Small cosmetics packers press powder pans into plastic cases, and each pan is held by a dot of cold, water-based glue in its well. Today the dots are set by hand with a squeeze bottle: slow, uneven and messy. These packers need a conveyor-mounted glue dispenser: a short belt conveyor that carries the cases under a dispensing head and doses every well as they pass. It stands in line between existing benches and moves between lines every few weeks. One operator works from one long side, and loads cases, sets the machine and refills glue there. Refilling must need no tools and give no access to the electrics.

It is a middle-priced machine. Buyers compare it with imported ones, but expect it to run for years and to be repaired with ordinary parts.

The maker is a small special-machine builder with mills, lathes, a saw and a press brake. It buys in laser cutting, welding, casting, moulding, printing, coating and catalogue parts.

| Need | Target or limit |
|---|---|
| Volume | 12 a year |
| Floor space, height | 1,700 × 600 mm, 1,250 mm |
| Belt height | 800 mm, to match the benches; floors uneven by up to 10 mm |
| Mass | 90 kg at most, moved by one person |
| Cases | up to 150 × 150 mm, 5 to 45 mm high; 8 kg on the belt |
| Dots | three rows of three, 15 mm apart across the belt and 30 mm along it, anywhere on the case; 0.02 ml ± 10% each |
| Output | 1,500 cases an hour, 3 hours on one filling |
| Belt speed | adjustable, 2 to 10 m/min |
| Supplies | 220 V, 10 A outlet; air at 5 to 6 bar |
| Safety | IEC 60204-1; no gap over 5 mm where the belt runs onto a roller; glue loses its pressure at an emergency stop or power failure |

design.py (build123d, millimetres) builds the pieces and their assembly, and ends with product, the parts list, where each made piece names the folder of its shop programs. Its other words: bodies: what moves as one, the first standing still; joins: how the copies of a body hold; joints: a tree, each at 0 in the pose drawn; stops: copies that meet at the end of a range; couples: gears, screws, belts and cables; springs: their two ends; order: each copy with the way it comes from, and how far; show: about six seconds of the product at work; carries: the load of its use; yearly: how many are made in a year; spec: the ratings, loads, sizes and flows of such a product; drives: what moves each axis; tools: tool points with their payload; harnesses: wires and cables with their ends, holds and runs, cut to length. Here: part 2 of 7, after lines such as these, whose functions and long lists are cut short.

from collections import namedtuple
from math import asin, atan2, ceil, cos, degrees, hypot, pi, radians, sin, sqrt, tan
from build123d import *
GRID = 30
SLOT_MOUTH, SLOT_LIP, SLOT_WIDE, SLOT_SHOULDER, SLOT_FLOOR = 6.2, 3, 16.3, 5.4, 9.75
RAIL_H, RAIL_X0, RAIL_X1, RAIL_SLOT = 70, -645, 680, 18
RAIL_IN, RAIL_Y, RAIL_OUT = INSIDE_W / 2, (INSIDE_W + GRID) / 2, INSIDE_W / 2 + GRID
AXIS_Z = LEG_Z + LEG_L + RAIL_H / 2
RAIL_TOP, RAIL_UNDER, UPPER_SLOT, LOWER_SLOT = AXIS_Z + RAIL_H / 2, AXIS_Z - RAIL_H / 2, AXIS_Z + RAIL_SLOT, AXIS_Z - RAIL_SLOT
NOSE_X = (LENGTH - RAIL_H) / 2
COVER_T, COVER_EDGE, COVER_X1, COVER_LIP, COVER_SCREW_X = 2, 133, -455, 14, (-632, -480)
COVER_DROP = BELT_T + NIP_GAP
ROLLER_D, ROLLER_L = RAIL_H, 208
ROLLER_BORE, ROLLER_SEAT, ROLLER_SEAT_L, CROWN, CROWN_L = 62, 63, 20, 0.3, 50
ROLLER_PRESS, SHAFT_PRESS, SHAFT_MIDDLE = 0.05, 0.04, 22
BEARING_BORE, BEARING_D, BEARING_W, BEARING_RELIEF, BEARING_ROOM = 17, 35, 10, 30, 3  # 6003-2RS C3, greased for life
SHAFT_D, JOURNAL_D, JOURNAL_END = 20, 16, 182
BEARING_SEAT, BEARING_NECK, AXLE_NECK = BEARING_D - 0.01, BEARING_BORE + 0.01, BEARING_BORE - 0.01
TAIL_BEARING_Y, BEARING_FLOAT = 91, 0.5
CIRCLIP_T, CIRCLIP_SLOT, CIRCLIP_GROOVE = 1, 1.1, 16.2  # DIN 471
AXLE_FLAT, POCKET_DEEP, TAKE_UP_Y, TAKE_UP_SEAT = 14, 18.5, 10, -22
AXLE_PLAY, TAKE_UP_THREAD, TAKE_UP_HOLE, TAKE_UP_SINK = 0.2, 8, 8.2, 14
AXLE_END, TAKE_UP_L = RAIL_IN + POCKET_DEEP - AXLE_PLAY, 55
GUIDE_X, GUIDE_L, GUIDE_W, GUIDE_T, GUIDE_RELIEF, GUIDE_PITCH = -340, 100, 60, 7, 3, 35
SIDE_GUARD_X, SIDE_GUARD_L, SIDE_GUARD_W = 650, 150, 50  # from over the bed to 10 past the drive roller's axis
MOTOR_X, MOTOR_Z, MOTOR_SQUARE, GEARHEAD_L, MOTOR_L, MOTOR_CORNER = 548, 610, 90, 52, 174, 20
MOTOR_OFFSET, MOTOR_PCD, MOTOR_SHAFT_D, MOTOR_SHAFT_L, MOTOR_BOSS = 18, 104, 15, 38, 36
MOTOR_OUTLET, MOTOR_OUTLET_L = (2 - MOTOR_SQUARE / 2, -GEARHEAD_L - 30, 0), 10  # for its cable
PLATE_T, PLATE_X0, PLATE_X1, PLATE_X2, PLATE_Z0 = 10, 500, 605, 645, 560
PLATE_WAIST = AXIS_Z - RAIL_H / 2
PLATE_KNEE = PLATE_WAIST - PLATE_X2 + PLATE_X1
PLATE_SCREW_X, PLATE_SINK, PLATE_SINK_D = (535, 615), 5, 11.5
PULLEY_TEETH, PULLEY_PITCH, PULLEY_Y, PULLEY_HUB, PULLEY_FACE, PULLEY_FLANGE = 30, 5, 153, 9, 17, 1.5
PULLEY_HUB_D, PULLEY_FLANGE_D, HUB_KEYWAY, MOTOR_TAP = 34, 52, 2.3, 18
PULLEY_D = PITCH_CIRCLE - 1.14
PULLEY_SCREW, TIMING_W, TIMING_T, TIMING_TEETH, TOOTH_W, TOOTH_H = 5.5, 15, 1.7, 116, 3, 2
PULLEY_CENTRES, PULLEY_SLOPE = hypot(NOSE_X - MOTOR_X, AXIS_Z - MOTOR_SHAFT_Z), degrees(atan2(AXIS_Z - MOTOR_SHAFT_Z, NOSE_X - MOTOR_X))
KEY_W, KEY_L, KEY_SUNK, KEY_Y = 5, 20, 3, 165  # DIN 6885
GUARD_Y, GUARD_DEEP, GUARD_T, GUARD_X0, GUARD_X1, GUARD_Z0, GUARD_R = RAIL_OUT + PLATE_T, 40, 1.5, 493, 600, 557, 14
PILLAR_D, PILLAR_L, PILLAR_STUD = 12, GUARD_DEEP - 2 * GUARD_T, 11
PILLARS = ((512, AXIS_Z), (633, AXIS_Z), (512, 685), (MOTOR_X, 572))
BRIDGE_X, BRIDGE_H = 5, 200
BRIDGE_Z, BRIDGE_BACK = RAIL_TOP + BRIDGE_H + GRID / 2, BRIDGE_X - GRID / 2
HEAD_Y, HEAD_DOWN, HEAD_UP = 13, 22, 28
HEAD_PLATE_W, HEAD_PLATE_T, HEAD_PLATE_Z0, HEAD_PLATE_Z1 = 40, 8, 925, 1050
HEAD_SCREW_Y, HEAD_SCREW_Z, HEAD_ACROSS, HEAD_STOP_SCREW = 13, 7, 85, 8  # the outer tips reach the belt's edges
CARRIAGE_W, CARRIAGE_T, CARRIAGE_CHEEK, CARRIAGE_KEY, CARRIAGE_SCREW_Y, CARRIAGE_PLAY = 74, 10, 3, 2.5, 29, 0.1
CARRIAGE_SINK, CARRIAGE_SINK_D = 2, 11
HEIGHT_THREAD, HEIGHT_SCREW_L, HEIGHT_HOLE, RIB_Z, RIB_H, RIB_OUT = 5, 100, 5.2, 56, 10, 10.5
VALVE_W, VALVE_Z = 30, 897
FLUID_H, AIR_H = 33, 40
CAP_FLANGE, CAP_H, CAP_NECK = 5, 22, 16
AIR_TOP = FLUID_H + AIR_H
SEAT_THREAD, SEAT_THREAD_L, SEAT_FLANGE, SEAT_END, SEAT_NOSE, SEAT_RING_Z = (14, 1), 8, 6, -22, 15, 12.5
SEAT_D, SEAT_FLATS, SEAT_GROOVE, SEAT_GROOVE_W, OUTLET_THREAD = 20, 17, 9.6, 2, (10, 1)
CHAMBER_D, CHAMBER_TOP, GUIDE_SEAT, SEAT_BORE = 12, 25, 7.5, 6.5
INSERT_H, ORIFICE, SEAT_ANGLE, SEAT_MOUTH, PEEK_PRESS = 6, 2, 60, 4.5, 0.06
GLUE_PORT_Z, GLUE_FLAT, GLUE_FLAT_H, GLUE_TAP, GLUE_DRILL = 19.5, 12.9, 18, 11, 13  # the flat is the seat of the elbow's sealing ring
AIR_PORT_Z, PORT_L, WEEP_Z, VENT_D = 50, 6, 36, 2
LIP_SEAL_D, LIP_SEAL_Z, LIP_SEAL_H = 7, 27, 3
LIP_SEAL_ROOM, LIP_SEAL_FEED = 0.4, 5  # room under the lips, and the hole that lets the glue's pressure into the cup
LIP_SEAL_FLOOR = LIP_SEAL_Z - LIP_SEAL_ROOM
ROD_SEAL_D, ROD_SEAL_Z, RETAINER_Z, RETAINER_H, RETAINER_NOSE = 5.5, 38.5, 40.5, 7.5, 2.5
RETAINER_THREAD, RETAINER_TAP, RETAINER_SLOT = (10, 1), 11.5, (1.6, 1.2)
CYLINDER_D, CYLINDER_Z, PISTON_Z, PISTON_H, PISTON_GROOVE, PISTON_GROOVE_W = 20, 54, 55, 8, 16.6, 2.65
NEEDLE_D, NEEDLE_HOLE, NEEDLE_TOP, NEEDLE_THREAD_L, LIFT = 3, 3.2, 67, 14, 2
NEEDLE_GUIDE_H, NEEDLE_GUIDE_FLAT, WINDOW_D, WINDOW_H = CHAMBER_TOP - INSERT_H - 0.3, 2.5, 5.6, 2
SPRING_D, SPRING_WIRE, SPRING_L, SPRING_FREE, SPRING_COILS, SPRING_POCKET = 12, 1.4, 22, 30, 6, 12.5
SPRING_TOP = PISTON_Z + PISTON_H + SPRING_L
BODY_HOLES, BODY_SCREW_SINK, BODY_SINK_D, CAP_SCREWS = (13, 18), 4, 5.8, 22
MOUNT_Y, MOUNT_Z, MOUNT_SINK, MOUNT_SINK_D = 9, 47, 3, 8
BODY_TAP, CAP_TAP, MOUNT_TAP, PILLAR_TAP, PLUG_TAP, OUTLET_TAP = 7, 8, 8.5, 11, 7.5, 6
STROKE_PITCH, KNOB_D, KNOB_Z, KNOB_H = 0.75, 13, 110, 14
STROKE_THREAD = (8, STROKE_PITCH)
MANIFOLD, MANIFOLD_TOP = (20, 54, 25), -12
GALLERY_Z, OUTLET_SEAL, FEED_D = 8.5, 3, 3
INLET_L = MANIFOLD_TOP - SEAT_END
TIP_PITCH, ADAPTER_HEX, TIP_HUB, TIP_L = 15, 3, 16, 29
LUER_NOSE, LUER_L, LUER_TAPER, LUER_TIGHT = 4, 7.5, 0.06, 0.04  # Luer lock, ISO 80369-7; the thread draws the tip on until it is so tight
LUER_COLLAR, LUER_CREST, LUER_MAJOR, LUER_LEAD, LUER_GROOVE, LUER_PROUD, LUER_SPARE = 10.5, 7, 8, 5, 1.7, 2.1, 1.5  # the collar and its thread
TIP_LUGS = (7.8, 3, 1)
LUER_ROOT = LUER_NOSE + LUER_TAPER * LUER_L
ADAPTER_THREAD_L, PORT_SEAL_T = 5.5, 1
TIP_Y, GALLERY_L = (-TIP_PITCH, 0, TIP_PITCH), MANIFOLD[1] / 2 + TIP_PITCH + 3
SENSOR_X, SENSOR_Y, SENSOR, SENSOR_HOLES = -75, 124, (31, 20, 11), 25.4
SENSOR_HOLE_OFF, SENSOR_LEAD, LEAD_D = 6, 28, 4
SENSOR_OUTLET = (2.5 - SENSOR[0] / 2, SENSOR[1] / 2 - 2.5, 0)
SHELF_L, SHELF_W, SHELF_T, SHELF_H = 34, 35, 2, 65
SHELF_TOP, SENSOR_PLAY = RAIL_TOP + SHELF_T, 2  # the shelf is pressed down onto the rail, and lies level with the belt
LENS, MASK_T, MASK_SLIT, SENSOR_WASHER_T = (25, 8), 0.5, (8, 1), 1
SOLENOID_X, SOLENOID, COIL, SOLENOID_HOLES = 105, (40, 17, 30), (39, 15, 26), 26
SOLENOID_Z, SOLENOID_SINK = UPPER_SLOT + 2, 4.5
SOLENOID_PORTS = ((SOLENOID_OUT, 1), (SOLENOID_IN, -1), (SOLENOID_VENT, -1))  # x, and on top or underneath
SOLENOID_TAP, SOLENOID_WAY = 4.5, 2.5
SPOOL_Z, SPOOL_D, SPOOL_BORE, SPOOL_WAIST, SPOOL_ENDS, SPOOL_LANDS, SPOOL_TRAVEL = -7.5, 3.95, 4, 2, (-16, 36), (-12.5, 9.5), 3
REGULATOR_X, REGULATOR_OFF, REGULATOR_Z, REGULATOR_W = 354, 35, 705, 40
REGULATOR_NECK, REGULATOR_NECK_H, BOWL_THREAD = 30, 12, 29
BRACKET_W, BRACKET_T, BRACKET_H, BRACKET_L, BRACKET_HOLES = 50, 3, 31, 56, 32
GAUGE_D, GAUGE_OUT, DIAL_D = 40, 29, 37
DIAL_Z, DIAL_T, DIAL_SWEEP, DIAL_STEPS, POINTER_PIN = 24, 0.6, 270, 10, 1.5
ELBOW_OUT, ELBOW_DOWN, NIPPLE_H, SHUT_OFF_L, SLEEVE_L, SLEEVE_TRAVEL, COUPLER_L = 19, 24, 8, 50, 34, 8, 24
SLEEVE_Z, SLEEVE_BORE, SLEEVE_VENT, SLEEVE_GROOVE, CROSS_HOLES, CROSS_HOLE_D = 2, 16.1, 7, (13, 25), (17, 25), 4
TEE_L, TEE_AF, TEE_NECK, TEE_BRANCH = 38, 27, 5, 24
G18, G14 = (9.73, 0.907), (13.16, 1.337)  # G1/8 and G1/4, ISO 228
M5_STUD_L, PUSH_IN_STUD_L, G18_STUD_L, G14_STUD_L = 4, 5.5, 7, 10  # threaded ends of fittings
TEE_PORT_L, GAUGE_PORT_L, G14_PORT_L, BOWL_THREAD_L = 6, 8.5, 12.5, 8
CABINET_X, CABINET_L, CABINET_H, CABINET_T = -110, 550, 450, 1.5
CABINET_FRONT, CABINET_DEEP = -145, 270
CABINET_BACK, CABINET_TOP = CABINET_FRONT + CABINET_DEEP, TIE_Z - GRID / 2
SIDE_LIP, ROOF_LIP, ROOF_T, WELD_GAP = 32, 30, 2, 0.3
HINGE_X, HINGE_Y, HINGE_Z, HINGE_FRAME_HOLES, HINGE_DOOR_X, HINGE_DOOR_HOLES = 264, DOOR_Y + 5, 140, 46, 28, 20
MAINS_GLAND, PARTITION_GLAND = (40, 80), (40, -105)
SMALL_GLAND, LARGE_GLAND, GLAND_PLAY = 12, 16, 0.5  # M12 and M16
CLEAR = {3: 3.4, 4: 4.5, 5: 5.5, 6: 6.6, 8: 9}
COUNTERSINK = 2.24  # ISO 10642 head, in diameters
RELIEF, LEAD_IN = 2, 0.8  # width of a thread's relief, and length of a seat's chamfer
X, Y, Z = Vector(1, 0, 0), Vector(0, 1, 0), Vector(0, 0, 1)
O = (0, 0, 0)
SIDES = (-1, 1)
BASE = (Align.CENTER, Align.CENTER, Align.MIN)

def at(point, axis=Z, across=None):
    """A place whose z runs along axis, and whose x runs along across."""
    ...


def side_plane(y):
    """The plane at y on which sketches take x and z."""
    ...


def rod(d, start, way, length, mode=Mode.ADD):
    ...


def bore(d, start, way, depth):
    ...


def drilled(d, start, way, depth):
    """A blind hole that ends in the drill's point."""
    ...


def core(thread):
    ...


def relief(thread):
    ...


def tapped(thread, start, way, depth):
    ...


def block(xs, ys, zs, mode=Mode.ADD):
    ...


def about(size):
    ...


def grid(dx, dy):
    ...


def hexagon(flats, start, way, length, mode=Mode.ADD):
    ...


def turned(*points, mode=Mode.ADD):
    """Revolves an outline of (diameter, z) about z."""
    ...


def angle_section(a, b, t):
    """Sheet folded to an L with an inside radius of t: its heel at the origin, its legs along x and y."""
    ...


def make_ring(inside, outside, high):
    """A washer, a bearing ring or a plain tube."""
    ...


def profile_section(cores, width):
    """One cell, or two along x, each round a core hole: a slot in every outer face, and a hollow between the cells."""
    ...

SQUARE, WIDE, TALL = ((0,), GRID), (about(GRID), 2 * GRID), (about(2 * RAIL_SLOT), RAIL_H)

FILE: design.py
def make_tail_cover():
    """Shuts in the return strand from the legs to the tail roller, wherever the take-up stands. Its top is z = 0; the edge that the belt runs toward is folded down."""
    fold = COVER_X1 - COVER_LIP
    with BuildPart() as cover:
        with BuildSketch():
            with Locations(((fold - NOSE_X) / 2, 0)):
                RectangleRounded(fold + NOSE_X, 2 * COVER_EDGE, 3)
            with Locations(*[(x, side * RAIL_Y) for x in COVER_SCREW_X for side in SIDES]):
                Circle(CLEAR[6] / 2, mode=Mode.SUBTRACT)
        extrude(amount=-COVER_T)
        extrude(Plane((COVER_X1, 0, 0), -X, -Y) * angle_section(COVER_LIP, COVER_LIP, COVER_T), RAIL_IN, both=True)
    return cover.part


def make_cover_strip():
    """Holds the tail cover off the rail, and closes its side. The slot is y = 0."""
    fold = COVER_X1 - COVER_LIP
    with BuildPart() as strip:
        with BuildSketch():
            with Locations(((fold - NOSE_X) / 2, 0)):
                RectangleRounded(fold + NOSE_X, 2 * (COVER_EDGE - RAIL_Y), 3)
            with Locations(*[(x, 0) for x in COVER_SCREW_X]):
                Circle(CLEAR[6] / 2, mode=Mode.SUBTRACT)
        extrude(amount=-COVER_DROP)
    return strip.part


def make_roller_shell():
    end, seat = ROLLER_L / 2, ROLLER_L / 2 - ROLLER_SEAT_L
    half = [(ROLLER_D, end - CROWN_L), (ROLLER_D - 2 * CROWN, end), (ROLLER_SEAT + LEAD_IN, end), (ROLLER_SEAT, end - LEAD_IN), (ROLLER_SEAT, seat), (ROLLER_BORE, seat)]
    with BuildPart() as shell:
        turned(*half, *[(d, -z) for d, z in half[::-1]])
    return shell.part


def make_drive_disc():
    """Pressed onto the shaft and into the shell, up to a shoulder in each, which lie at z = 0."""
    fit = ROLLER_SEAT + ROLLER_PRESS
    with BuildPart() as disc:
        turned((SHAFT_D, 1.5), (SHAFT_D + 1, 0), (fit - LEAD_IN, 0), (fit, 1.5), (fit, ROLLER_SEAT_L), (SHAFT_D, ROLLER_SEAT_L))
    return disc.part


def keyway(d, z):
    with BuildSketch(Plane.YZ.offset(d / 2 - KEY_SUNK)) as seat:
        with Locations((0, z)):
            SlotOverall(KEY_L, KEY_W, rotation=90)
    extrude(seat.sketch, KEY_W, mode=Mode.SUBTRACT)


def make_drive_shaft():
    seat, journal, shoulder, fit = RAIL_IN + BEARING_W + 1, JOURNAL_D - 0.02, ROLLER_L / 2 - ROLLER_SEAT_L, SHAFT_D + SHAFT_PRESS
    half = [(SHAFT_MIDDLE, shoulder), (fit, shoulder), (fit, RAIL_IN), (BEARING_NECK, RAIL_IN)]
    with BuildPart() as shaft:
        turned((0, -seat), (BEARING_BORE - 2, -seat), (BEARING_NECK, 1 - seat), *[(d, -z) for d, z in half[::-1]], *half,
               (BEARING_NECK, seat), (journal, seat + 1), (journal, JOURNAL_END - 1), (journal - 2, JOURNAL_END), (0, JOURNAL_END))
        keyway(JOURNAL_D, KEY_Y)  # keyed shaft 16
    return shaft.part


def make_tail_hub():
    """z counts from the roller's middle."""
    inner, outer, fit = ROLLER_L / 2 - ROLLER_SEAT_L, ROLLER_L / 2, ROLLER_SEAT + ROLLER_PRESS
    with BuildPart() as hub:
        turned((BEARING_RELIEF, inner), (fit - 1, inner), (fit, inner + 1.5), (fit, outer), (BEARING_D + 1, outer), (BEARING_SEAT, outer - 1),
               (BEARING_SEAT, TAIL_BEARING_Y), (BEARING_RELIEF, TAIL_BEARING_Y))
    return hub.part


def axle_half(play):
    """From the shoulder to the end; the bearing has that play to shoulder and circlip."""
    shoulder, groove = TAIL_BEARING_Y - play, TAIL_BEARING_Y + BEARING_W + play
    return [(SHAFT_D, shoulder), (AXLE_NECK, shoulder), (AXLE_NECK, groove), (CIRCLIP_GROOVE, groove), (CIRCLIP_GROOVE, groove + CIRCLIP_SLOT),
            (BEARING_BORE - 0.1, groove + CIRCLIP_SLOT), (BEARING_BORE - 0.1, AXLE_END - 0.5), (BEARING_BORE - 1, AXLE_END), (0, AXLE_END)]


def make_tail_axle():
    """The far bearing locates the roller, and the near one floats."""
    flat = (AXLE_FLAT - AXLE_PLAY) / 2
    with BuildPart() as axle:
        turned(*axle_half(0), *[(d, -z) for d, z in axle_half(BEARING_FLOAT)[::-1]])
        for side in SIDES:
            for up in SIDES:
                block(about(SHAFT_D), (up * flat, up * SHAFT_D), (side * ROLLER_L / 2, side * AXLE_END), Mode.SUBTRACT)
            bore(TAKE_UP_THREAD, (-SHAFT_D / 2, 0, side * (RAIL_IN + TAKE_UP_Y)), X, SHAFT_D)
    return axle.part


def make_belt(centres, d, thick, width):
    """An endless belt round two equal wheels, the first at the origin and the second along x."""
    with BuildPart() as belt:
        with BuildSketch(Plane.XZ):
            with Locations((centres / 2, 0)):
                SlotCenterToCenter(centres, d + 2 * thick)
                SlotCenterToCenter(centres, d, mode=Mode.SUBTRACT)
        extrude(amount=width / 2, both=True)
    return belt.part


def edge_strip(length, wide, screws):
    """Lies on the rail's slot, and reaches over the belt's edge toward -y."""
    with BuildPart() as strip:
        with BuildSketch():
            with Locations((0, (GRID - wide) / 2)):
                RectangleRounded(length, wide, 3)
        extrude(amount=GUIDE_T)
        block(about(length), (-wide, -GRID / 2), (0, GUIDE_RELIEF), Mode.SUBTRACT)
        with Locations((0, 0, GUIDE_T)), GridLocations(GUIDE_PITCH, 0, screws, 1):
            CounterSinkHole(CLEAR[5] / 2, COUNTERSINK * 5 / 2, counter_sink_angle=90)
    return strip.part


def make_guide():
    return edge_strip(GUIDE_L, GUIDE_W, 3)


def make_side_guard():
    """Covers the gap beside the belt where it runs onto the drive roller."""
    return edge_strip(SIDE_GUARD_L, SIDE_GUARD_W, 2)


# ---------------------------------------------------------------- Drive

MOTOR_HOLES = grid(MOTOR_PCD / sqrt(2), MOTOR_PCD / sqrt(2))


def make_gearmotor_case():
    """The gearhead's face is y = 0, and the motor lies toward -y."""
    cowl = 60
    with BuildPart() as case:
        with BuildSketch(Plane.XZ):
            RectangleRounded(MOTOR_SQUARE, MOTOR_SQUARE, 4)
        extrude(amount=GEARHEAD_L)
        rod(MOTOR_SQUARE - 1, (0, -GEARHEAD_L, 0), -Y, MOTOR_L - GEARHEAD_L)
        for start, length, size in ((GEARHEAD_L, MOTOR_L - GEARHEAD_L - cowl - 1, MOTOR_SQUARE - 0.6), (MOTOR_L - cowl, cowl, MOTOR_SQUARE)):
            with BuildSketch(side_plane(-start)) as frame:
                Rectangle(size, size)
                chamfer(frame.vertices(), MOTOR_CORNER)
                fillet(frame.vertices(), 10)
            extrude(amount=length)
        rod(MOTOR_BOSS - 0.1, (0, 0, MOTOR_OFFSET), Y, 4)
        bore(MOTOR_SHAFT_D + 0.1, (0, 4, MOTOR_OFFSET), -Y, 24)
        for x, z in MOTOR_HOLES:
            bore(6, (x, 0, z), -Y, MOTOR_TAP)
        rod(12, MOTOR_OUTLET, -X, MOTOR_OUTLET_L)
    return case.part


def make_gearmotor_shaft():
    with BuildPart() as shaft:
        turned((0, -20), (MOTOR_SHAFT_D, -20), (MOTOR_SHAFT_D, MOTOR_SHAFT_L - 1), (MOTOR_SHAFT_D - 2, MOTOR_SHAFT_L), (0, MOTOR_SHAFT_L))
        keyway(MOTOR_SHAFT_D, KEY_Y - RAIL_OUT)
    return shaft.part


def from_motor(x, z):
    return x - MOTOR_X, z - MOTOR_Z


CLAMP_HOLES = [from_motor(x, z) for x in PLATE_SCREW_X for z in (LOWER_SLOT, UPPER_SLOT)]
PLATE_HOLES = MOTOR_HOLES + CLAMP_HOLES


def make_motor_plate():
    """Its origin is the middle of the gearhead's face. It slides along the rail to tension the timing belt."""
    corners = [(PLATE_X0, PLATE_Z0), (PLATE_X1, PLATE_Z0), (PLATE_X1, PLATE_KNEE), (PLATE_X2, PLATE_WAIST), (PLATE_X2, RAIL_TOP), (PLATE_X0, RAIL_TOP)]
    with BuildPart() as plate:
        with BuildSketch(Plane.XZ) as outline:
            Polygon(*[from_motor(*corner) for corner in corners], align=None)
            hollow, *others = outline.vertices().sort_by_distance(from_motor(*corners[2]))
            fillet(others, 5)
            fillet(outline.vertices().sort_by_distance(hollow)[0], 10)
        extrude(amount=PLATE_T, dir=Y)
        bore(MOTOR_BOSS, (0, 0, MOTOR_OFFSET), Y, PLATE_T)
        with Locations(*[at((x, PLATE_T, z), Y) for x, z in PLATE_HOLES]):
            CounterBoreHole(CLEAR[6] / 2, PLATE_SINK_D / 2, PLATE_SINK)
        for x, z in (from_motor(*pillar) for pillar in PILLARS):
            bore(6, (x, 0, z), Y, PLATE_T)
    return plate.part


def make_pulley(d):
    """Timing pulley 5M with its hub on z = 0; the keyway and the set screw lie toward x."""
    teeth = PULLEY_HUB + PULLEY_FLANGE
    with BuildPart() as pulley:
        with BuildSketch(Plane.XY.offset(teeth)):
            Circle(PULLEY_D / 2)
            with PolarLocations(PULLEY_D / 2, PULLEY_TEETH):
                SlotOverall(4.2, 3.2, mode=Mode.SUBTRACT)
        extrude(amount=PULLEY_FACE)
        rod(PULLEY_HUB_D, O, Z, PULLEY_HUB)
        for z in (PULLEY_HUB, teeth + PULLEY_FACE):
            rod(PULLEY_FLANGE_D, (0, 0, z), Z, PULLEY_FLANGE)
        Hole(d / 2)
        block((0, d / 2 + HUB_KEYWAY), about(KEY_W), (0, 2 * teeth + PULLEY_FACE), Mode.SUBTRACT)
        bore(5, (0, 0, PULLEY_SCREW), X, PULLEY_HUB_D / 2)
    return pulley.part


def make_timing_belt():
    """Its teeth are spaced along the pitch line, in step with the pulleys' grooves."""
    first = -PULLEY_SLOPE / 360 * PULLEY_TEETH % 1
    reach, strand = (PULLEY_D + TOOTH_W) / 2 - TOOTH_H, (TIMING_TEETH - PULLEY_TEETH) // 2
    wrapped = [(Y * reach).rotate(Axis.Z, (k + first) * 360 / PULLEY_TEETH) for k in range(PULLEY_TEETH // 2)]
    half = wrapped + [Vector((k + first) * PULLEY_CENTRES / strand, -reach) for k in range(strand)]
    with BuildPart() as belt:
        add(make_belt(PULLEY_CENTRES, PULLEY_D, TIMING_T, TIMING_W))
        with BuildSketch(Plane.XZ):
            with Locations(*half, *[X * PULLEY_CENTRES - tooth for tooth in half]):
                Circle(TOOTH_W / 2)
        extrude(amount=TIMING_W / 2, both=True)
    return belt.part


def guard_outline(inset=0):
    """Round about the drive shaft, with three small corners about the motor."""
    big, small = RAIL_H / 2 - inset, GUARD_R - inset
    nose = Vector(from_motor(NOSE_X, AXIS_Z))
    top, heel, toe = (Vector(from_motor(*p)) for p in ((GUARD_X0 + GUARD_R, RAIL_TOP - GUARD_R), (GUARD_X0 + GUARD_R, GUARD_Z0 + GUARD_R), (GUARD_X1, GUARD_Z0 + GUARD_R)))
    span = nose - toe
    slope = atan2(span.Y, span.X) - asin((big - small) / span.length)
    out = Vector(sin(slope), -cos(slope))
    with BuildSketch() as outline:
        with BuildLine():
            arcs = [(toe, small, -Y, out), (nose, big, out, Y), (top, small, Y, -X), (heel, small, -X, -Y)]
            for (centre, r, start, end), (following, r2, _, _) in zip(arcs, arcs[1:] + arcs[:1]):
                RadiusArc(centre + start * r, centre + end * r, -r)
                Line(centre + end * r, following + end * r2)
        make_face()
    return Plane.XZ * outline.sketch


def pillar_holes(d):
    for x, z in (from_motor(*pillar) for pillar in PILLARS):
        bore(d, (x, 0, z), Y, GUARD_T)


def make_guard_back():
    """A key reaches the motor plate's clamp screws through it, so that the timing belt is tensioned in place."""
    with BuildPart() as back:
        extrude(guard_outline(GUARD_T + 0.5), GUARD_T, dir=Y)
        pillar_holes(CLEAR[6])
        for x, z in CLAMP_HOLES:
            bore(PLATE_SINK_D, (x, 0, z), Y, GUARD_T)
        bore(MOTOR_SHAFT_D + 7, (0, 0, MOTOR_OFFSET), Y, GUARD_T)
        with BuildSketch(Plane.XZ):
            with Locations(from_motor(NOSE_X, AXIS_Z)):
                SlotCenterToCenter(8, JOURNAL_D + 6)
        extrude(amount=GUARD_T, dir=Y, mode=Mode.SUBTRACT)
    return back.part


def make_guard_face():
    with BuildPart() as face:
        extrude(guard_outline(GUARD_T), GUARD_T, dir=Y)
        pillar_holes(CLEAR[5])
    return face.part


def make_guard_band():
    """Rolled round the face; its seam lies underneath."""
    with BuildPart() as band:
        extrude(guard_outline(), GUARD_DEEP, dir=Y)
        extrude(guard_outline(GUARD_T), GUARD_DEEP, dir=Y, mode=Mode.SUBTRACT)
        block(about(0.3), (0, GUARD_DEEP), (GUARD_Z0 - MOTOR_Z, 0), Mode.SUBTRACT)
    return band.part


def make_guard_pillar():
    with BuildPart() as pillar:
        hexagon(PILLAR_D, O, Z, PILLAR_L)
        turned((0, -PILLAR_STUD), (relief(6), -PILLAR_STUD), (6, 0.7 - PILLAR_STUD), (6, -RELIEF), (relief(6), -RELIEF), (relief(6), 0), (0, 0))
        tapped(5, (0, 0, PILLAR_L), -Z, PILLAR_TAP)
    return pillar.part


# ---------------------------------------------------------------- Bridge and sensors

def make_bridge_post():
    with BuildPart() as post:
        extrude(profile_section(*SQUARE), BRIDGE_H)
    return post.part


def make_bridge_bar():
    with BuildPart() as bar:
        extrude(profile_section(*SQUARE), 2 * RAIL_OUT)
    return bar.part


def make_head_carriage():
    """It bears on the bridge bar at x = 0, keyed in the slot. Its cheeks guide the head plate, which hangs on the height screw."""
    with BuildPart() as carriage:
        block((-CARRIAGE_T - CARRIAGE_CHEEK, 0), about(CARRIAGE_W), about(GRID))
        fillet(carriage.edges().filter_by(Axis.X), 3)
        block((-GRID, -CARRIAGE_T), about(HEAD_PLATE_W), about(GRID), Mode.SUBTRACT)
        with BuildSketch(Plane.YZ):
            SlotOverall(HEAD_PLATE_W, SLOT_MOUTH - CARRIAGE_PLAY)
        extrude(amount=CARRIAGE_KEY)
        with Locations(*[at((-CARRIAGE_T - CARRIAGE_CHEEK, side * CARRIAGE_SCREW_Y, 0), -X) for side in SIDES]):
            CounterBoreHole(CLEAR[6] / 2, CARRIAGE_SINK_D / 2, CARRIAGE_SINK)
        for side in SIDES:
            bore(6, (0, side * HEAD_SCREW_Y, HEAD_SCREW_Z), -X, CARRIAGE_T)
        bore(HEIGHT_HOLE, (-CARRIAGE_T / 2, 0, GRID / 2), -Z, GRID)
    return carriage.part


def make_head_plate():
    """The valve bears on x = 0; heights are the valve's. The rib on its back is the height screw's nut."""
    wide = HEAD_PLATE_W - CARRIAGE_PLAY
    with BuildPart() as plate:
        with BuildSketch(Plane.YZ):
            with Locations((0, HEAD_PLATE_Z0 - VALVE_Z)):
                RectangleRounded(wide, HEAD_PLATE_Z1 - HEAD_PLATE_Z0, 3, align=(Align.CENTER, Align.MIN))
            with Locations(*[(side * HEAD_SCREW_Y, BRIDGE_Z + HEAD_SCREW_Z - VALVE_Z + (HEAD_DOWN - HEAD_UP) / 2) for side in SIDES]):
                SlotOverall(HEAD_DOWN + HEAD_UP + 6, 6.2, rotation=90, mode=Mode.SUBTRACT)
        extrude(amount=HEAD_PLATE_T)
        block((HEAD_PLATE_T, HEAD_PLATE_T + RIB_OUT), about(wide), (RIB_Z, RIB_Z + RIB_H))
        bore(HEIGHT_THREAD, (HEAD_PLATE_T + CARRIAGE_T / 2, 0, RIB_Z), Z, RIB_H)
        with Locations(*[at((HEAD_PLATE_T, side * MOUNT_Y, MOUNT_Z), X) for side in SIDES]):
            CounterBoreHole(CLEAR[4] / 2, MOUNT_SINK_D / 2, MOUNT_SINK)
    return plate.part


def make_sensor_bracket():
    """The shelf's top is z = 0; the upright bears on the rail at y = 0."""
    with BuildPart() as bracket:
        extrude(Plane((0, SHELF_T, 0), -Y, X) * angle_section(SHELF_L, SHELF_H, SHELF_T), SHELF_W / 2, both=True)
        fillet(bracket.edges().filter_by(Axis.Z).group_by(Axis.Y)[0] + bracket.edges().filter_by(Axis.Y).group_by(Axis.Z)[0], 3)
        with BuildSketch(Plane.XZ):
            with Locations((0, AXIS_Z - SHELF_TOP)):
                SlotCenterToCenter(2 * RAIL_SLOT + SENSOR_PLAY, CLEAR[6], rotation=90)
        extrude(amount=SHELF_T, dir=Y, mode=Mode.SUBTRACT)
        for x in about(SENSOR_HOLES):
            bore(3, (x, SENSOR_Y - RAIL_OUT - SENSOR_HOLE_OFF, 0), -Z, SHELF_T)
    return bracket.part


def make_sensor():
    """Lies flat about the origin; its lens looks toward -y, and its lead leaves a rear corner at 45 degrees."""
    length, deep, thick = SENSOR
    with BuildPart() as sensor:
        with BuildSketch() as outline:
            Rectangle(length, deep)
            chamfer(outline.vertices().group_by(Axis.Y)[-1].sort_by(Axis.X)[0], 5)
        extrude(amount=thick / 2, both=True)
        rod(LEAD_D, SENSOR_OUTLET, Y - X, SENSOR_LEAD)
        block(about(LENS[0]), (-deep / 2, 1 - deep / 2), about(LENS[1]), Mode.SUBTRACT)
        with Locations(*[(x, -SENSOR_HOLE_OFF) for x in about(SENSOR_HOLES)]):
            Hole(1.6)
    return sensor.part


def make_beam_mask():
    """Stands on the shelf at y = 0, stuck to the sensor's face. Its slit leaves only the lens's lower edge open: the beam comes down to between 1.5 and 2.5 over the belt."""
    length, _, high = SENSOR
    with BuildPart() as mask:
        with BuildSketch():
            with Locations((0, high / 2)):
                RectangleRounded(length, high, 1)
            with Locations((0, (high - LENS[1] + MASK_SLIT[1]) / 2)):
                SlotOverall(*MASK_SLIT, mode=Mode.SUBTRACT)
        extrude(amount=MASK_T)
    return mask.part


# ---------------------------------------------------------------- Glue valve: its bodies, seat, insert, needle, cap and stroke screw share the valve's origin

BODY_SCREWS = grid(*BODY_HOLES)


def on_seat(d):
    """The point (diameter, z) of the cone in the seat's insert."""
    return d, INSERT_H - (SEAT_MOUTH - d) / 2 / tan(radians(SEAT_ANGLE / 2))


def make_fluid_body():
    screwed, run_out = SEAT_THREAD[0], SEAT_THREAD_L + 1.6
    with BuildPart() as body:
        turned((screwed, 0), (VALVE_W - 1, 0), (VALVE_W, 0.5), (VALVE_W, FLUID_H), (LIP_SEAL_D + LEAD_IN, FLUID_H), (LIP_SEAL_D, FLUID_H - LEAD_IN), (LIP_SEAL_D, LIP_SEAL_FLOOR),
               (LIP_SEAL_FEED, LIP_SEAL_FLOOR), (LIP_SEAL_FEED, CHAMBER_TOP), (CHAMBER_D, CHAMBER_TOP), (CHAMBER_D, run_out + 1.2), (core(SEAT_THREAD), run_out),
               (core(SEAT_THREAD), SEAT_THREAD_L), (screwed, SEAT_THREAD_L))
        block((-VALVE_W, -GLUE_FLAT), about(VALVE_W), [GLUE_PORT_Z + z for z in about(GLUE_FLAT_H)], Mode.SUBTRACT)
        bore(G18[0], (-GLUE_FLAT, 0, GLUE_PORT_Z), X, GLUE_TAP)  # G1/8 glue port
        drilled(core(G18), (-GLUE_FLAT, 0, GLUE_PORT_Z), X, GLUE_DRILL)
        with Locations(*[at((x, y, 0), -Z) for x, y in BODY_SCREWS]):
            CounterBoreHole(CLEAR[3] / 2, BODY_SINK_D / 2, BODY_SCREW_SINK)
    return body.part


def make_valve_seat():
    nose, screwed, (low, high) = CHAMBER_D - 0.05, SEAT_THREAD[0], (SEAT_RING_Z + z for z in about(SEAT_GROOVE_W))
    outlet = [(relief(OUTLET_THREAD), SEAT_END), (OUTLET_THREAD[0], SEAT_END + LEAD_IN), (OUTLET_THREAD[0], -SEAT_FLANGE - RELIEF),
              (relief(OUTLET_THREAD), -SEAT_FLANGE - RELIEF), (relief(OUTLET_THREAD), -SEAT_FLANGE)]
    spigot = [(relief(SEAT_THREAD), 0), (relief(SEAT_THREAD), RELIEF), (screwed, RELIEF), (screwed, SEAT_THREAD_L - 1.5), (nose, SEAT_THREAD_L - 0.5),
              (nose, low), (SEAT_GROOVE, low), (SEAT_GROOVE, high), (nose, high), (nose, SEAT_NOSE - 0.5), (nose - 1, SEAT_NOSE)]
    inside = [(GUIDE_SEAT + LEAD_IN, SEAT_NOSE), (GUIDE_SEAT, SEAT_NOSE - LEAD_IN), (GUIDE_SEAT, INSERT_H), (SEAT_BORE, INSERT_H), (SEAT_BORE, 0), (FEED_D, 0), (FEED_D, SEAT_END)]
    with BuildPart() as seat:
        turned(*outlet, (SEAT_D, -SEAT_FLANGE), (SEAT_D, 0), *spigot, *inside)
        for side in SIDES:
            block(about(VALVE_W), (side * SEAT_FLATS / 2, side * VALVE_W), (-SEAT_FLANGE, 0), Mode.SUBTRACT)
    return seat.part


def make_seat_insert():
    """The wearing part on which the needle shuts; a pin through the outlet pushes it out."""
    fit = SEAT_BORE + PEEK_PRESS
    with BuildPart() as insert:
        turned((ORIFICE, 0), (fit - LEAD_IN, 0), (fit, LEAD_IN), (fit, INSERT_H), on_seat(SEAT_MOUTH), on_seat(ORIFICE))
    return insert.part


def make_needle():
    tip = on_seat(ORIFICE / 2)
    with BuildPart() as needle:
        turned((0, tip[1]), tip, on_seat(NEEDLE_D), (NEEDLE_D, NEEDLE_TOP - 0.4), (NEEDLE_D - 0.8, NEEDLE_TOP), (0, NEEDLE_TOP))
    return needle.part


def make_needle_guide():
    """Three-sided: the glue passes its flats, and the windows between its feet. These stand on the insert, and the chamber's ceiling keeps both in."""
    with BuildPart() as guide:
        with BuildSketch():
            Circle((GUIDE_SEAT + PEEK_PRESS) / 2)
            RegularPolygon(NEEDLE_GUIDE_FLAT, 3, major_radius=False, mode=Mode.INTERSECT)
        extrude(amount=NEEDLE_GUIDE_H)
        Hole(NEEDLE_HOLE / 2)
        bore(WINDOW_D, O, Z, WINDOW_H)
    return guide.part


def make_lip_seal():
    """Its open side faces the glue."""
    with BuildPart() as seal:
        turned((NEEDLE_D - 0.4, 0), (NEEDLE_D + 1, 0), (NEEDLE_D + 1.4, 1.8), (LIP_SEAL_D - 1.4, 1.8), (LIP_SEAL_D - 1, 0), (LIP_SEAL_D + 0.4, 0),
               (LIP_SEAL_D, LIP_SEAL_H), (NEEDLE_D, LIP_SEAL_H))
    return seal.part


def make_air_body():
    spigot, well = LIP_SEAL_Z + LIP_SEAL_H, core(RETAINER_THREAD)
    with BuildPart() as body:
        with BuildSketch(Plane.XY.offset(FLUID_H)):
            RectangleRounded(VALVE_W, VALVE_W, 2)
        extrude(amount=AIR_H)
        rod(LIP_SEAL_D - 0.04, (0, 0, spigot), Z, FLUID_H - spigot)
        turned((0, spigot), (NEEDLE_HOLE, spigot), (NEEDLE_HOLE, ROD_SEAL_Z), (ROD_SEAL_D, ROD_SEAL_Z), (ROD_SEAL_D, RETAINER_Z), (well, RETAINER_Z), (well, CYLINDER_Z),
               (CYLINDER_D, CYLINDER_Z), (CYLINDER_D, AIR_TOP - LEAD_IN), (CYLINDER_D + 2 * LEAD_IN * tan(radians(30)), AIR_TOP), (0, AIR_TOP), mode=Mode.SUBTRACT)
        bore(RETAINER_THREAD[0], (0, 0, CYLINDER_Z), -Z, RETAINER_TAP)
        bore(5, (-VALVE_W / 2, 0, AIR_PORT_Z), X, PORT_L)  # M5 air port
        bore(core(5), (-VALVE_W / 2, 0, AIR_PORT_Z), X, VALVE_W / 2)
        bore(VENT_D, (0, 0, WEEP_Z), Y, VALVE_W / 2)
        for x, y in BODY_SCREWS:
            tapped(3, (x, y, FLUID_H), Z, BODY_TAP)
        for x, y in grid(CAP_SCREWS, CAP_SCREWS):
            tapped(3, (x, y, AIR_TOP), -Z, CAP_TAP)
        for side in SIDES:
            tapped(4, (VALVE_W / 2, side * MOUNT_Y, MOUNT_Z), -X, MOUNT_TAP)
    return body.part


def make_seal_retainer():
    """A screwed gland over the needle's O-ring: with cap and piston out, a screwdriver reaches it through the cylinder."""
    d, nose, (wide, deep) = RETAINER_THREAD[0], relief(RETAINER_THREAD), RETAINER_SLOT
    with BuildPart() as retainer:
        turned((NEEDLE_HOLE, 0), (nose, 0), (nose, RETAINER_NOSE), (d, RETAINER_NOSE + 0.7), (d, RETAINER_H), (NEEDLE_HOLE, RETAINER_H))
        block(about(wide), about(d), (RETAINER_H - deep, RETAINER_H), Mode.SUBTRACT)
    return retainer.part


def make_piston():
    d, (low, high) = CYLINDER_D - 0.1, (PISTON_H / 2 + z for z in about(PISTON_GROOVE_W))
    with BuildPart() as piston:
        turned((NEEDLE_D, 0), (d - 0.6, 0), (d, 0.5), (d, low), (PISTON_GROOVE, low), (PISTON_GROOVE, high), (d, high), (d, PISTON_H - 0.5), (d - 0.6, PISTON_H), (NEEDLE_D, PISTON_H))
    return piston.part


def make_valve_spring():
    return make_ring(SPRING_D - 2 * SPRING_WIRE, SPRING_D, SPRING_L)


def make_valve_cap():
    with BuildPart() as cap:
        with BuildSketch(Plane.XY.offset(AIR_TOP)):
            RectangleRounded(VALVE_W, VALVE_W, 2)
            with Locations(*grid(CAP_SCREWS, CAP_SCREWS)):
                Circle(CLEAR[3] / 2, mode=Mode.SUBTRACT)
        extrude(amount=CAP_FLANGE)
        rod(CYLINDER_D - 0.1, (0, 0, AIR_TOP), -Z, 3)
        rod(CAP_NECK, (0, 0, AIR_TOP), Z, CAP_H)
        bore(SPRING_POCKET, (0, 0, SPRING_TOP), -Z, SPRING_L)
        bore(STROKE_THREAD[0], (0, 0, SPRING_TOP), Z, CAP_H)
        bore(VENT_D, (0, 0, AIR_TOP + CAP_FLANGE / 2), Y, VALVE_W / 2)  # vents the spring's room
    return cap.part


def make_stroke_screw():
    tip, top, d, neck = NEEDLE_TOP + LIFT, KNOB_Z + KNOB_H, STROKE_THREAD[0], relief(STROKE_THREAD)
    with BuildPart() as screw:
        turned((0, tip), (neck, tip), (d, tip + 0.5), (d, KNOB_Z - RELIEF), (neck, KNOB_Z - RELIEF), (neck, KNOB_Z), (KNOB_D - 1, KNOB_Z), (KNOB_D, KNOB_Z + 0.5),
               (KNOB_D, top - 1), (KNOB_D - 2, top), (0, top))
    return screw.part


def make_manifold():
    """Stands on z = 0; one gallery, plugged at +y, feeds three outlets."""
    wide, long, high = MANIFOLD
    with BuildPart() as manifold:
        Box(wide, long, high, align=BASE)
        fillet(manifold.edges().filter_by(Axis.Z), 2)
        bore(OUTLET_THREAD[0], (0, 0, high), -Z, INLET_L + 1)
        bore(core(OUTLET_THREAD), (0, 0, high), -Z, INLET_L + OUTLET_SEAL)
        bore(FEED_D, (0, 0, GALLERY_Z), Z, high)
        drilled(core(5), (0, long / 2, GALLERY_Z), -Y, GALLERY_L)
        bore(5, (0, long / 2, GALLERY_Z), -Y, PLUG_TAP)
        for y in TIP_Y:
            bore(5, (0, y, 0), Z, OUTLET_TAP)
            bore(core(5), (0, y, 0), Z, GALLERY_Z)
    return manifold.part


def make_luer_adapter():
    """M5 to a male Luer lock: the tip's lugs screw into the collar's two-start thread, which runs on for a quarter turn."""
    floor, nose, lugs = LUER_SPARE - ADAPTER_HEX, -ADAPTER_HEX - LUER_L, -ADAPTER_HEX - TIP_LUGS[2] / 2
    with BuildPart() as half_turn:
        with BuildSketch(Plane.XZ):
            with Locations((LUER_CREST / 2, 0)):
                Rectangle(LUER_MAJOR - LUER_CREST, LUER_GROOVE)
        with BuildLine():
            Helix(LUER_LEAD, LUER_LEAD / 2, LUER_CREST / 2)
        sweep(is_frenet=True)
    with BuildPart() as adapter:
        rod(5, O, Z, ADAPTER_THREAD_L)
        hexagon(11, O, -Z, ADAPTER_HEX)
        rod(LUER_COLLAR, O, -Z, -nose - LUER_PROUD)
        bore(LUER_CREST, (0, 0, floor), -Z, LUER_L)
        with Locations(*[Pos(0, 0, lugs - (k + 0.5) * LUER_LEAD / 2) * Rot(0, 0, 90 * side) for k in range(3) for side in SIDES]):
            add(half_turn.part, mode=Mode.SUBTRACT)
        turned((0, floor), (LUER_ROOT + LUER_TAPER * LUER_SPARE, floor), (LUER_NOSE, nose), (0, nose))
        Hole(1)
    return adapter.part

def make_tip():
    over, wide, thick = TIP_LUGS
    with BuildPart() as tip:
        turned((LUER_ROOT, 0), (over, 0), (over, -thick), (LUER_ROOT, -thick))
        block(about(over), about(wide), (-thick, 0), Mode.INTERSECT)
        turned((LUER_ROOT - LUER_TIGHT, 0), (6.4, 0), (6.4, -thick), (5.6, -10), (3, -TIP_HUB),
               (1.65, -TIP_HUB), (1.65, -TIP_L), (1.2, -TIP_L), (1.2, -12), (LUER_NOSE - LUER_TIGHT, -LUER_L))
    return tip.part


def elbow_mouth(flats, tube):
    return at((2 * (tube + 5), 0, flats), X)


def make_elbow_fitting(thread, thread_l, flats, tube):
    """Screws into z = 0; the tube leaves along x."""
    reach, _, axis = elbow_mouth(flats, tube).position
    body = reach / 2
    with BuildPart() as elbow:
        rod(thread, O, -Z, thread_l)
        hexagon(flats, O, Z, 4)
        rod(body - 1, O, Z, axis + body / 2)
        rod(body, (0, 0, axis), X, reach - 2)
        rod(body - 1, (0, 0, axis), X, reach)
        bore(tube, (reach, 0, axis), -X, 14)
        bore(tube - 2, (0, 0, axis), X, body)
        bore(tube - 1.8, (0, 0, axis + tube / 2), -Z, axis + tube + thread_l)
    return elbow.part


def make_straight_fitting(thread, thread_l, flats, tube, length):
    with BuildPart() as fitting:
        turned((0, -thread_l), (thread, -thread_l), (thread, 0), (flats - 0.5, 0), (flats - 0.5, length - 3), (tube + 2, length - 3), (tube + 2, length - 1.5),
               (flats, length - 1.5), (flats, length), (0, length))
        hexagon(flats, O, Z, 5)
        bore(tube, (0, 0, length), -Z, length - 1)
        Hole(min(tube - 1.6, thread - 2) / 2)
    return fitting.part


# ---------------------------------------------------------------- Air set

def make_solenoid_valve():
    """Its back lies on y = 0."""
    long, thick, high = SOLENOID
    with BuildPart() as valve:
        block(about(long), (-thick, 0), about(high))
        fillet(valve.edges().filter_by(Axis.X), 1.5)
        with Locations(*[at((x, -thick, UPPER_SLOT - SOLENOID_Z), -Y) for x in about(SOLENOID_HOLES)]):
            CounterBoreHole(CLEAR[4] / 2, 3.8, SOLENOID_SINK)
        for x, side in SOLENOID_PORTS:
            bore(5, (x, -thick / 2, side * high / 2), Z * -side, SOLENOID_TAP)
            bore(SOLENOID_WAY, (x, -thick / 2, SPOOL_Z), Z * side, high)
        bore(SPOOL_BORE, (SPOOL_ENDS[0], -thick / 2, SPOOL_Z), X, long)
    return valve.part


def make_solenoid_spool():
    """At rest its waist joins the outlet to the silencer; drawn into the coil, it joins the outlet to the inlet."""
    (first, last), (left, right) = SPOOL_ENDS, SPOOL_LANDS
    with BuildPart() as spool:
        turned((0, first), (SPOOL_D, first), (SPOOL_D, left), (SPOOL_WAIST, left), (SPOOL_WAIST, right), (SPOOL_D, right), (SPOOL_D, last), (0, last))
    return spool.part


def make_solenoid_coil():
    long, thick, high = COIL
    with BuildPart() as coil:
        block((0, long), about(thick), about(high))
        fillet(coil.edges().filter_by(Axis.X), 2.5)
        rod(6, (long, 0, 0), X, 8)
        rod(LEAD_D, (long, 0, 0), X, SENSOR_LEAD)
        bore(SPOOL_BORE, (0, 0, SPOOL_Z), X, SPOOL_ENDS[1] + SPOOL_TRAVEL - SOLENOID[0] / 2)
    return coil.part


def make_silencer():
    """The air leaves through its porous wall."""
    with BuildPart() as silencer:
        turned((0, -M5_STUD_L), (5, -M5_STUD_L), (5, 0), (7.5, 0), (7.5, 15), (6, 17), (0, 17))
        hexagon(8, O, Z, 4)
        bore(SOLENOID_WAY, (0, 0, -M5_STUD_L), Z, 18)
    return silencer.part


def make_regulator_bracket():
    """Its heel is the origin: one leg stands on the rail, the other reaches out along y."""
    with BuildPart() as bracket:
        extrude(Plane.YZ * angle_section(BRACKET_L, BRACKET_H, BRACKET_T), BRACKET_W / 2, both=True)
        fillet(bracket.edges().filter_by(Axis.Y).group_by(Axis.Z)[-1], 3)
        with BuildSketch():
            nose = BRACKET_L - REGULATOR_OFF
            Polygon((-BRACKET_W / 2, 0), (BRACKET_W / 2, 0), (BRACKET_W / 2, 12), (nose, REGULATOR_OFF), (-nose, REGULATOR_OFF), (-BRACKET_W / 2, 12), align=None)
            with Locations((0, REGULATOR_OFF)):
                Circle(nose)
                Circle(REGULATOR_NECK / 2 + 0.25, mode=Mode.SUBTRACT)
        extrude(amount=BRACKET_H, mode=Mode.INTERSECT)
        for x in about(BRACKET_HOLES):
            bore(CLEAR[6], (x, 0, LOWER_SLOT - REGULATOR_Z - REGULATOR_W / 2), Y, BRACKET_T)
    return bracket.part


def make_regulator_body():
    """Its origin lies on the line of its two G1/4 ports."""
    half = REGULATOR_W / 2
    with BuildPart() as body:
        Box(REGULATOR_W, REGULATOR_W, REGULATOR_W)
        fillet(body.edges().filter_by(Axis.Z), 6)
        rod(REGULATOR_NECK, (0, 0, half), Z, REGULATOR_NECK_H)
        rod(20, (0, 0, half), Z, REGULATOR_NECK_H + 20)
        for side in SIDES:
            bore(G14[0], (side * half, 0, 0), X * -side, G14_PORT_L)
        bore(G18[0], (0, -half, 0), Y, GAUGE_PORT_L)
        bore(VENT_D, O, -Y, half)
        bore(7, (-half, 0, 0), X, REGULATOR_W)
        bore(BOWL_THREAD, (0, 0, -half), Z, BOWL_THREAD_L + 1)
    return body.part


def make_regulator_knob():
    with BuildPart() as knob:
        turned((20.2, 0), (28, 0), (26, 29), (23, 31), (0, 31), (0, 20.1), (20.2, 20.1))
        with Locations((0, 0, 8)), PolarLocations(14.6, 12):
            Cylinder(2, 24, align=BASE, mode=Mode.SUBTRACT)
    return knob.part


def make_regulator_bowl():
    with BuildPart() as bowl:
        turned((0, BOWL_THREAD_L), (BOWL_THREAD, BOWL_THREAD_L), (BOWL_THREAD, 0), (31, 0), (28, -48), (22, -56), (11, -59), (11, -66), (6, -66), (6, -73), (0, -73))
        turned((0, BOWL_THREAD_L), (25, BOWL_THREAD_L), (24, -47), (19, -54), (0, -56), mode=Mode.SUBTRACT)
    return bowl.part


def make_regulator_nut():
    with BuildPart() as nut:
        turned((REGULATOR_NECK, 0), (35, 0), (35, 8), (33, 9), (REGULATOR_NECK, 9))
        with PolarLocations(18.2, 16):
            Cylinder(1.3, 9, align=BASE, mode=Mode.SUBTRACT)
    return nut.part


def make_gauge_case():
    with BuildPart() as case:
        turned((0, -G18_STUD_L), (G18[0], -G18_STUD_L), (G18[0], 0), (13, 0), (13, 9), (GAUGE_D - 4, 9), (GAUGE_D, 11),
               (GAUGE_D, GAUGE_OUT), (DIAL_D, GAUGE_OUT), (DIAL_D, DIAL_Z), (0, DIAL_Z))
        hexagon(14, O, Z, 7)
        rod(POINTER_PIN + 0.02, (0, 0, DIAL_Z), Z, 2.4)
    return case.part


def engraved_scale(centre, r):
    """Long and short ticks inside a radius r; the middle of the scale lies toward -y."""
    with BuildSketch(Plane(centre)) as ticks:
        for length, steps in ((3.5, DIAL_STEPS), (2, 2 * DIAL_STEPS)):
            with PolarLocations(r - length / 2, steps + 1, -90 - DIAL_SWEEP / 2, DIAL_SWEEP, endpoint=True):
                Rectangle(length, 0.5)
    extrude(ticks.sketch, -0.3, mode=Mode.SUBTRACT)


def make_gauge_dial():
    with BuildPart() as dial:
        rod(DIAL_D, (0, 0, DIAL_Z), Z, DIAL_T)
        bore(2 * POINTER_PIN, O, Z, GAUGE_OUT)
        engraved_scale((0, 0, DIAL_Z + DIAL_T), DIAL_D / 2 - 1.5)
    return dial.part


def make_gauge_pointer():
    """Stands at the middle of its scale."""
    with BuildPart() as pointer:
        rod(4, (0, 0, DIAL_Z + DIAL_T + 0.3), Z, 1.5)
        with BuildSketch(Plane.XY.offset(DIAL_Z + DIAL_T + 0.7)):
            Polygon((-1, 6), (-0.2, 4 - DIAL_D / 2), (0.2, 4 - DIAL_D / 2), (1, 6), align=None)
        extrude(amount=0.5)
        bore(POINTER_PIN, O, Z, GAUGE_OUT)
    return pointer.part


def make_gauge_glass():
    with BuildPart() as glass:
        rod(DIAL_D, (0, 0, GAUGE_OUT), -Z, 2)
    return glass.part


def make_inlet_elbow():
    """Street elbow: it screws into x = 0, and its port looks down."""
    with BuildPart() as elbow:
        rod(G14[0], O, -X, G14_STUD_L)
        rod(16, O, X, ELBOW_OUT)
        with Locations((ELBOW_OUT, 0, 0)):
            Sphere(9)
        rod(18, (ELBOW_OUT, 0, 0), -Z, ELBOW_DOWN)
        bore(G14[0], (ELBOW_OUT, 0, -ELBOW_DOWN), Z, G14_PORT_L)
        bore(8, (ELBOW_OUT, 0, 4), -Z, ELBOW_DOWN)
        bore(7, (ELBOW_OUT, 0, 0), -X, ELBOW_OUT + G14_STUD_L)
    return elbow.part


def make_inlet_nipple():
    with BuildPart() as nipple:
        rod(G14[0], (0, 0, -G14_STUD_L), Z, NIPPLE_H + 2 * G14_STUD_L)
        hexagon(21, O, Z, NIPPLE_H)
        Hole(4)
    return nipple.part


def make_shut_off_body():
    """Its outlet is z = 0. A wall parts it from the inlet, with cross holes on either side."""
    stop, (outlet_holes, inlet_holes) = SLEEVE_Z + SLEEVE_L + SLEEVE_TRAVEL, CROSS_HOLES
    with BuildPart() as body:
        turned((0, 0), (19, 0), (19, SLEEVE_Z), (SLEEVE_BORE - 0.1, SLEEVE_Z), (SLEEVE_BORE - 0.1, stop), (18, stop), (18, SHUT_OFF_L), (0, SHUT_OFF_L))
        for end, way, holes in ((0, Z, outlet_holes), (SHUT_OFF_L, -Z, inlet_holes)):
            bore(G14[0], (0, 0, end), way, G14_PORT_L)
            bore(8, (0, 0, end), way, abs(holes - end) + CROSS_HOLE_D / 2 + 0.5)
            bore(CROSS_HOLE_D, (0, -SLEEVE_BORE, holes), Y, 2 * SLEEVE_BORE)
    return body.part


def make_shut_off_sleeve():
    """Open, its groove bridges the body's wall; shut, the recess at its end vents the machine."""
    low, high = SLEEVE_GROOVE
    with BuildPart() as sleeve:
        turned((17.5, 0), (22, 0), (24, 1), (24, 9), (22, 10), (22, SLEEVE_L - 10), (24, SLEEVE_L - 9), (24, SLEEVE_L - 1), (22, SLEEVE_L), (SLEEVE_BORE, SLEEVE_L),
               (SLEEVE_BORE, high), (19.5, high), (19.5, low), (SLEEVE_BORE, low), (SLEEVE_BORE, SLEEVE_VENT), (17.5, SLEEVE_VENT))
    return sleeve.part


def make_coupler_plug():
    with BuildPart() as plug:
        turned((0, -G14_STUD_L), (G14[0], -G14_STUD_L), (G14[0], 0), (13, 0), (13, 11), (10.5, 12), (10.5, 14),
               (13, 15), (13, 17), (11, 18), (11, COUPLER_L), (0, COUPLER_L))
        hexagon(15, O, Z, 6)
        Hole(3.75)
    return plug.part


def make_outlet_tee():
    """Screws into z = 0; one G1/8 port at its end and one toward y."""
    with BuildPart() as tee:
        rod(G14[0], O, -Z, G14_STUD_L)
        rod(18, O, Z, TEE_NECK)
        hexagon(TEE_AF, (0, 0, TEE_NECK), Z, TEE_L - TEE_NECK)
        bore(G18[0], (0, 0, TEE_L), -Z, TEE_PORT_L)
        bore(G18[0], (0, TEE_AF / 2, TEE_BRANCH), -Y, TEE_PORT_L)
        bore(5, (0, 0, TEE_BRANCH), Y, TEE_AF / 2)
        Hole(3.5)
    return tee.part


# ---------------------------------------------------------------- Cabinet

def hinge_holes(x, apart):
    """The places (x, z) of the screws in one door's two hinges."""
    return [(x, end * HINGE_Z + z) for end in SIDES for z in about(apart)]


def make_cabinet_shell():
    """Front, two sides and the two lips that carry the hinges, folded from one sheet."""
    left = -CABINET_L / 2
    with BuildPart() as shell:
        with BuildSketch():
            with Locations((0, CABINET_FRONT + CABINET_DEEP / 2)):
                RectangleRounded(CABINET_L, CABINET_DEEP, 2 * CABINET_T)
                RectangleRounded(CABINET_L - 2 * CABINET_T, CABINET_DEEP - 2 * CABINET_T, CABINET_T, mode=Mode.SUBTRACT)
            with Locations((0, CABINET_BACK)):
                Rectangle(CABINET_L - 2 * SIDE_LIP, 4 * CABINET_T, mode=Mode.SUBTRACT)
        extrude(amount=CABINET_H / 2, both=True)
        bore(LARGE_GLAND + GLAND_PLAY, (left, *MAINS_GLAND), X, CABINET_T)
        for side in SIDES:
            for x, z in hinge_holes(side * HINGE_X, HINGE_FRAME_HOLES):
                bore(CLEAR[4], (x, CABINET_BACK, z), -Y, CABINET_T)
    return shell.part


def end_panel(way):
    """Roof or floor: its outer face is z = 0, and it reaches inward along way * z."""
    lip, deep = CABINET_L - 2 * (SIDE_LIP + WELD_GAP), CABINET_DEEP - 2 * CABINET_T
    with BuildSketch() as outline:
        with Locations((0, CABINET_FRONT + CABINET_DEEP / 2)):
            RectangleRounded(CABINET_L - 2 * CABINET_T, deep, CABINET_T)
        with Locations((0, CABINET_BACK)):
            Rectangle(lip + 2 * ROOF_T, 6 * ROOF_T, mode=Mode.SUBTRACT)
    extrude(outline.sketch, way * ROOF_T)
    extrude(Plane((0, CABINET_BACK, 0), -Y, X * -way) * angle_section(ROOF_LIP, ROOF_LIP, ROOF_T), lip / 2, both=True)
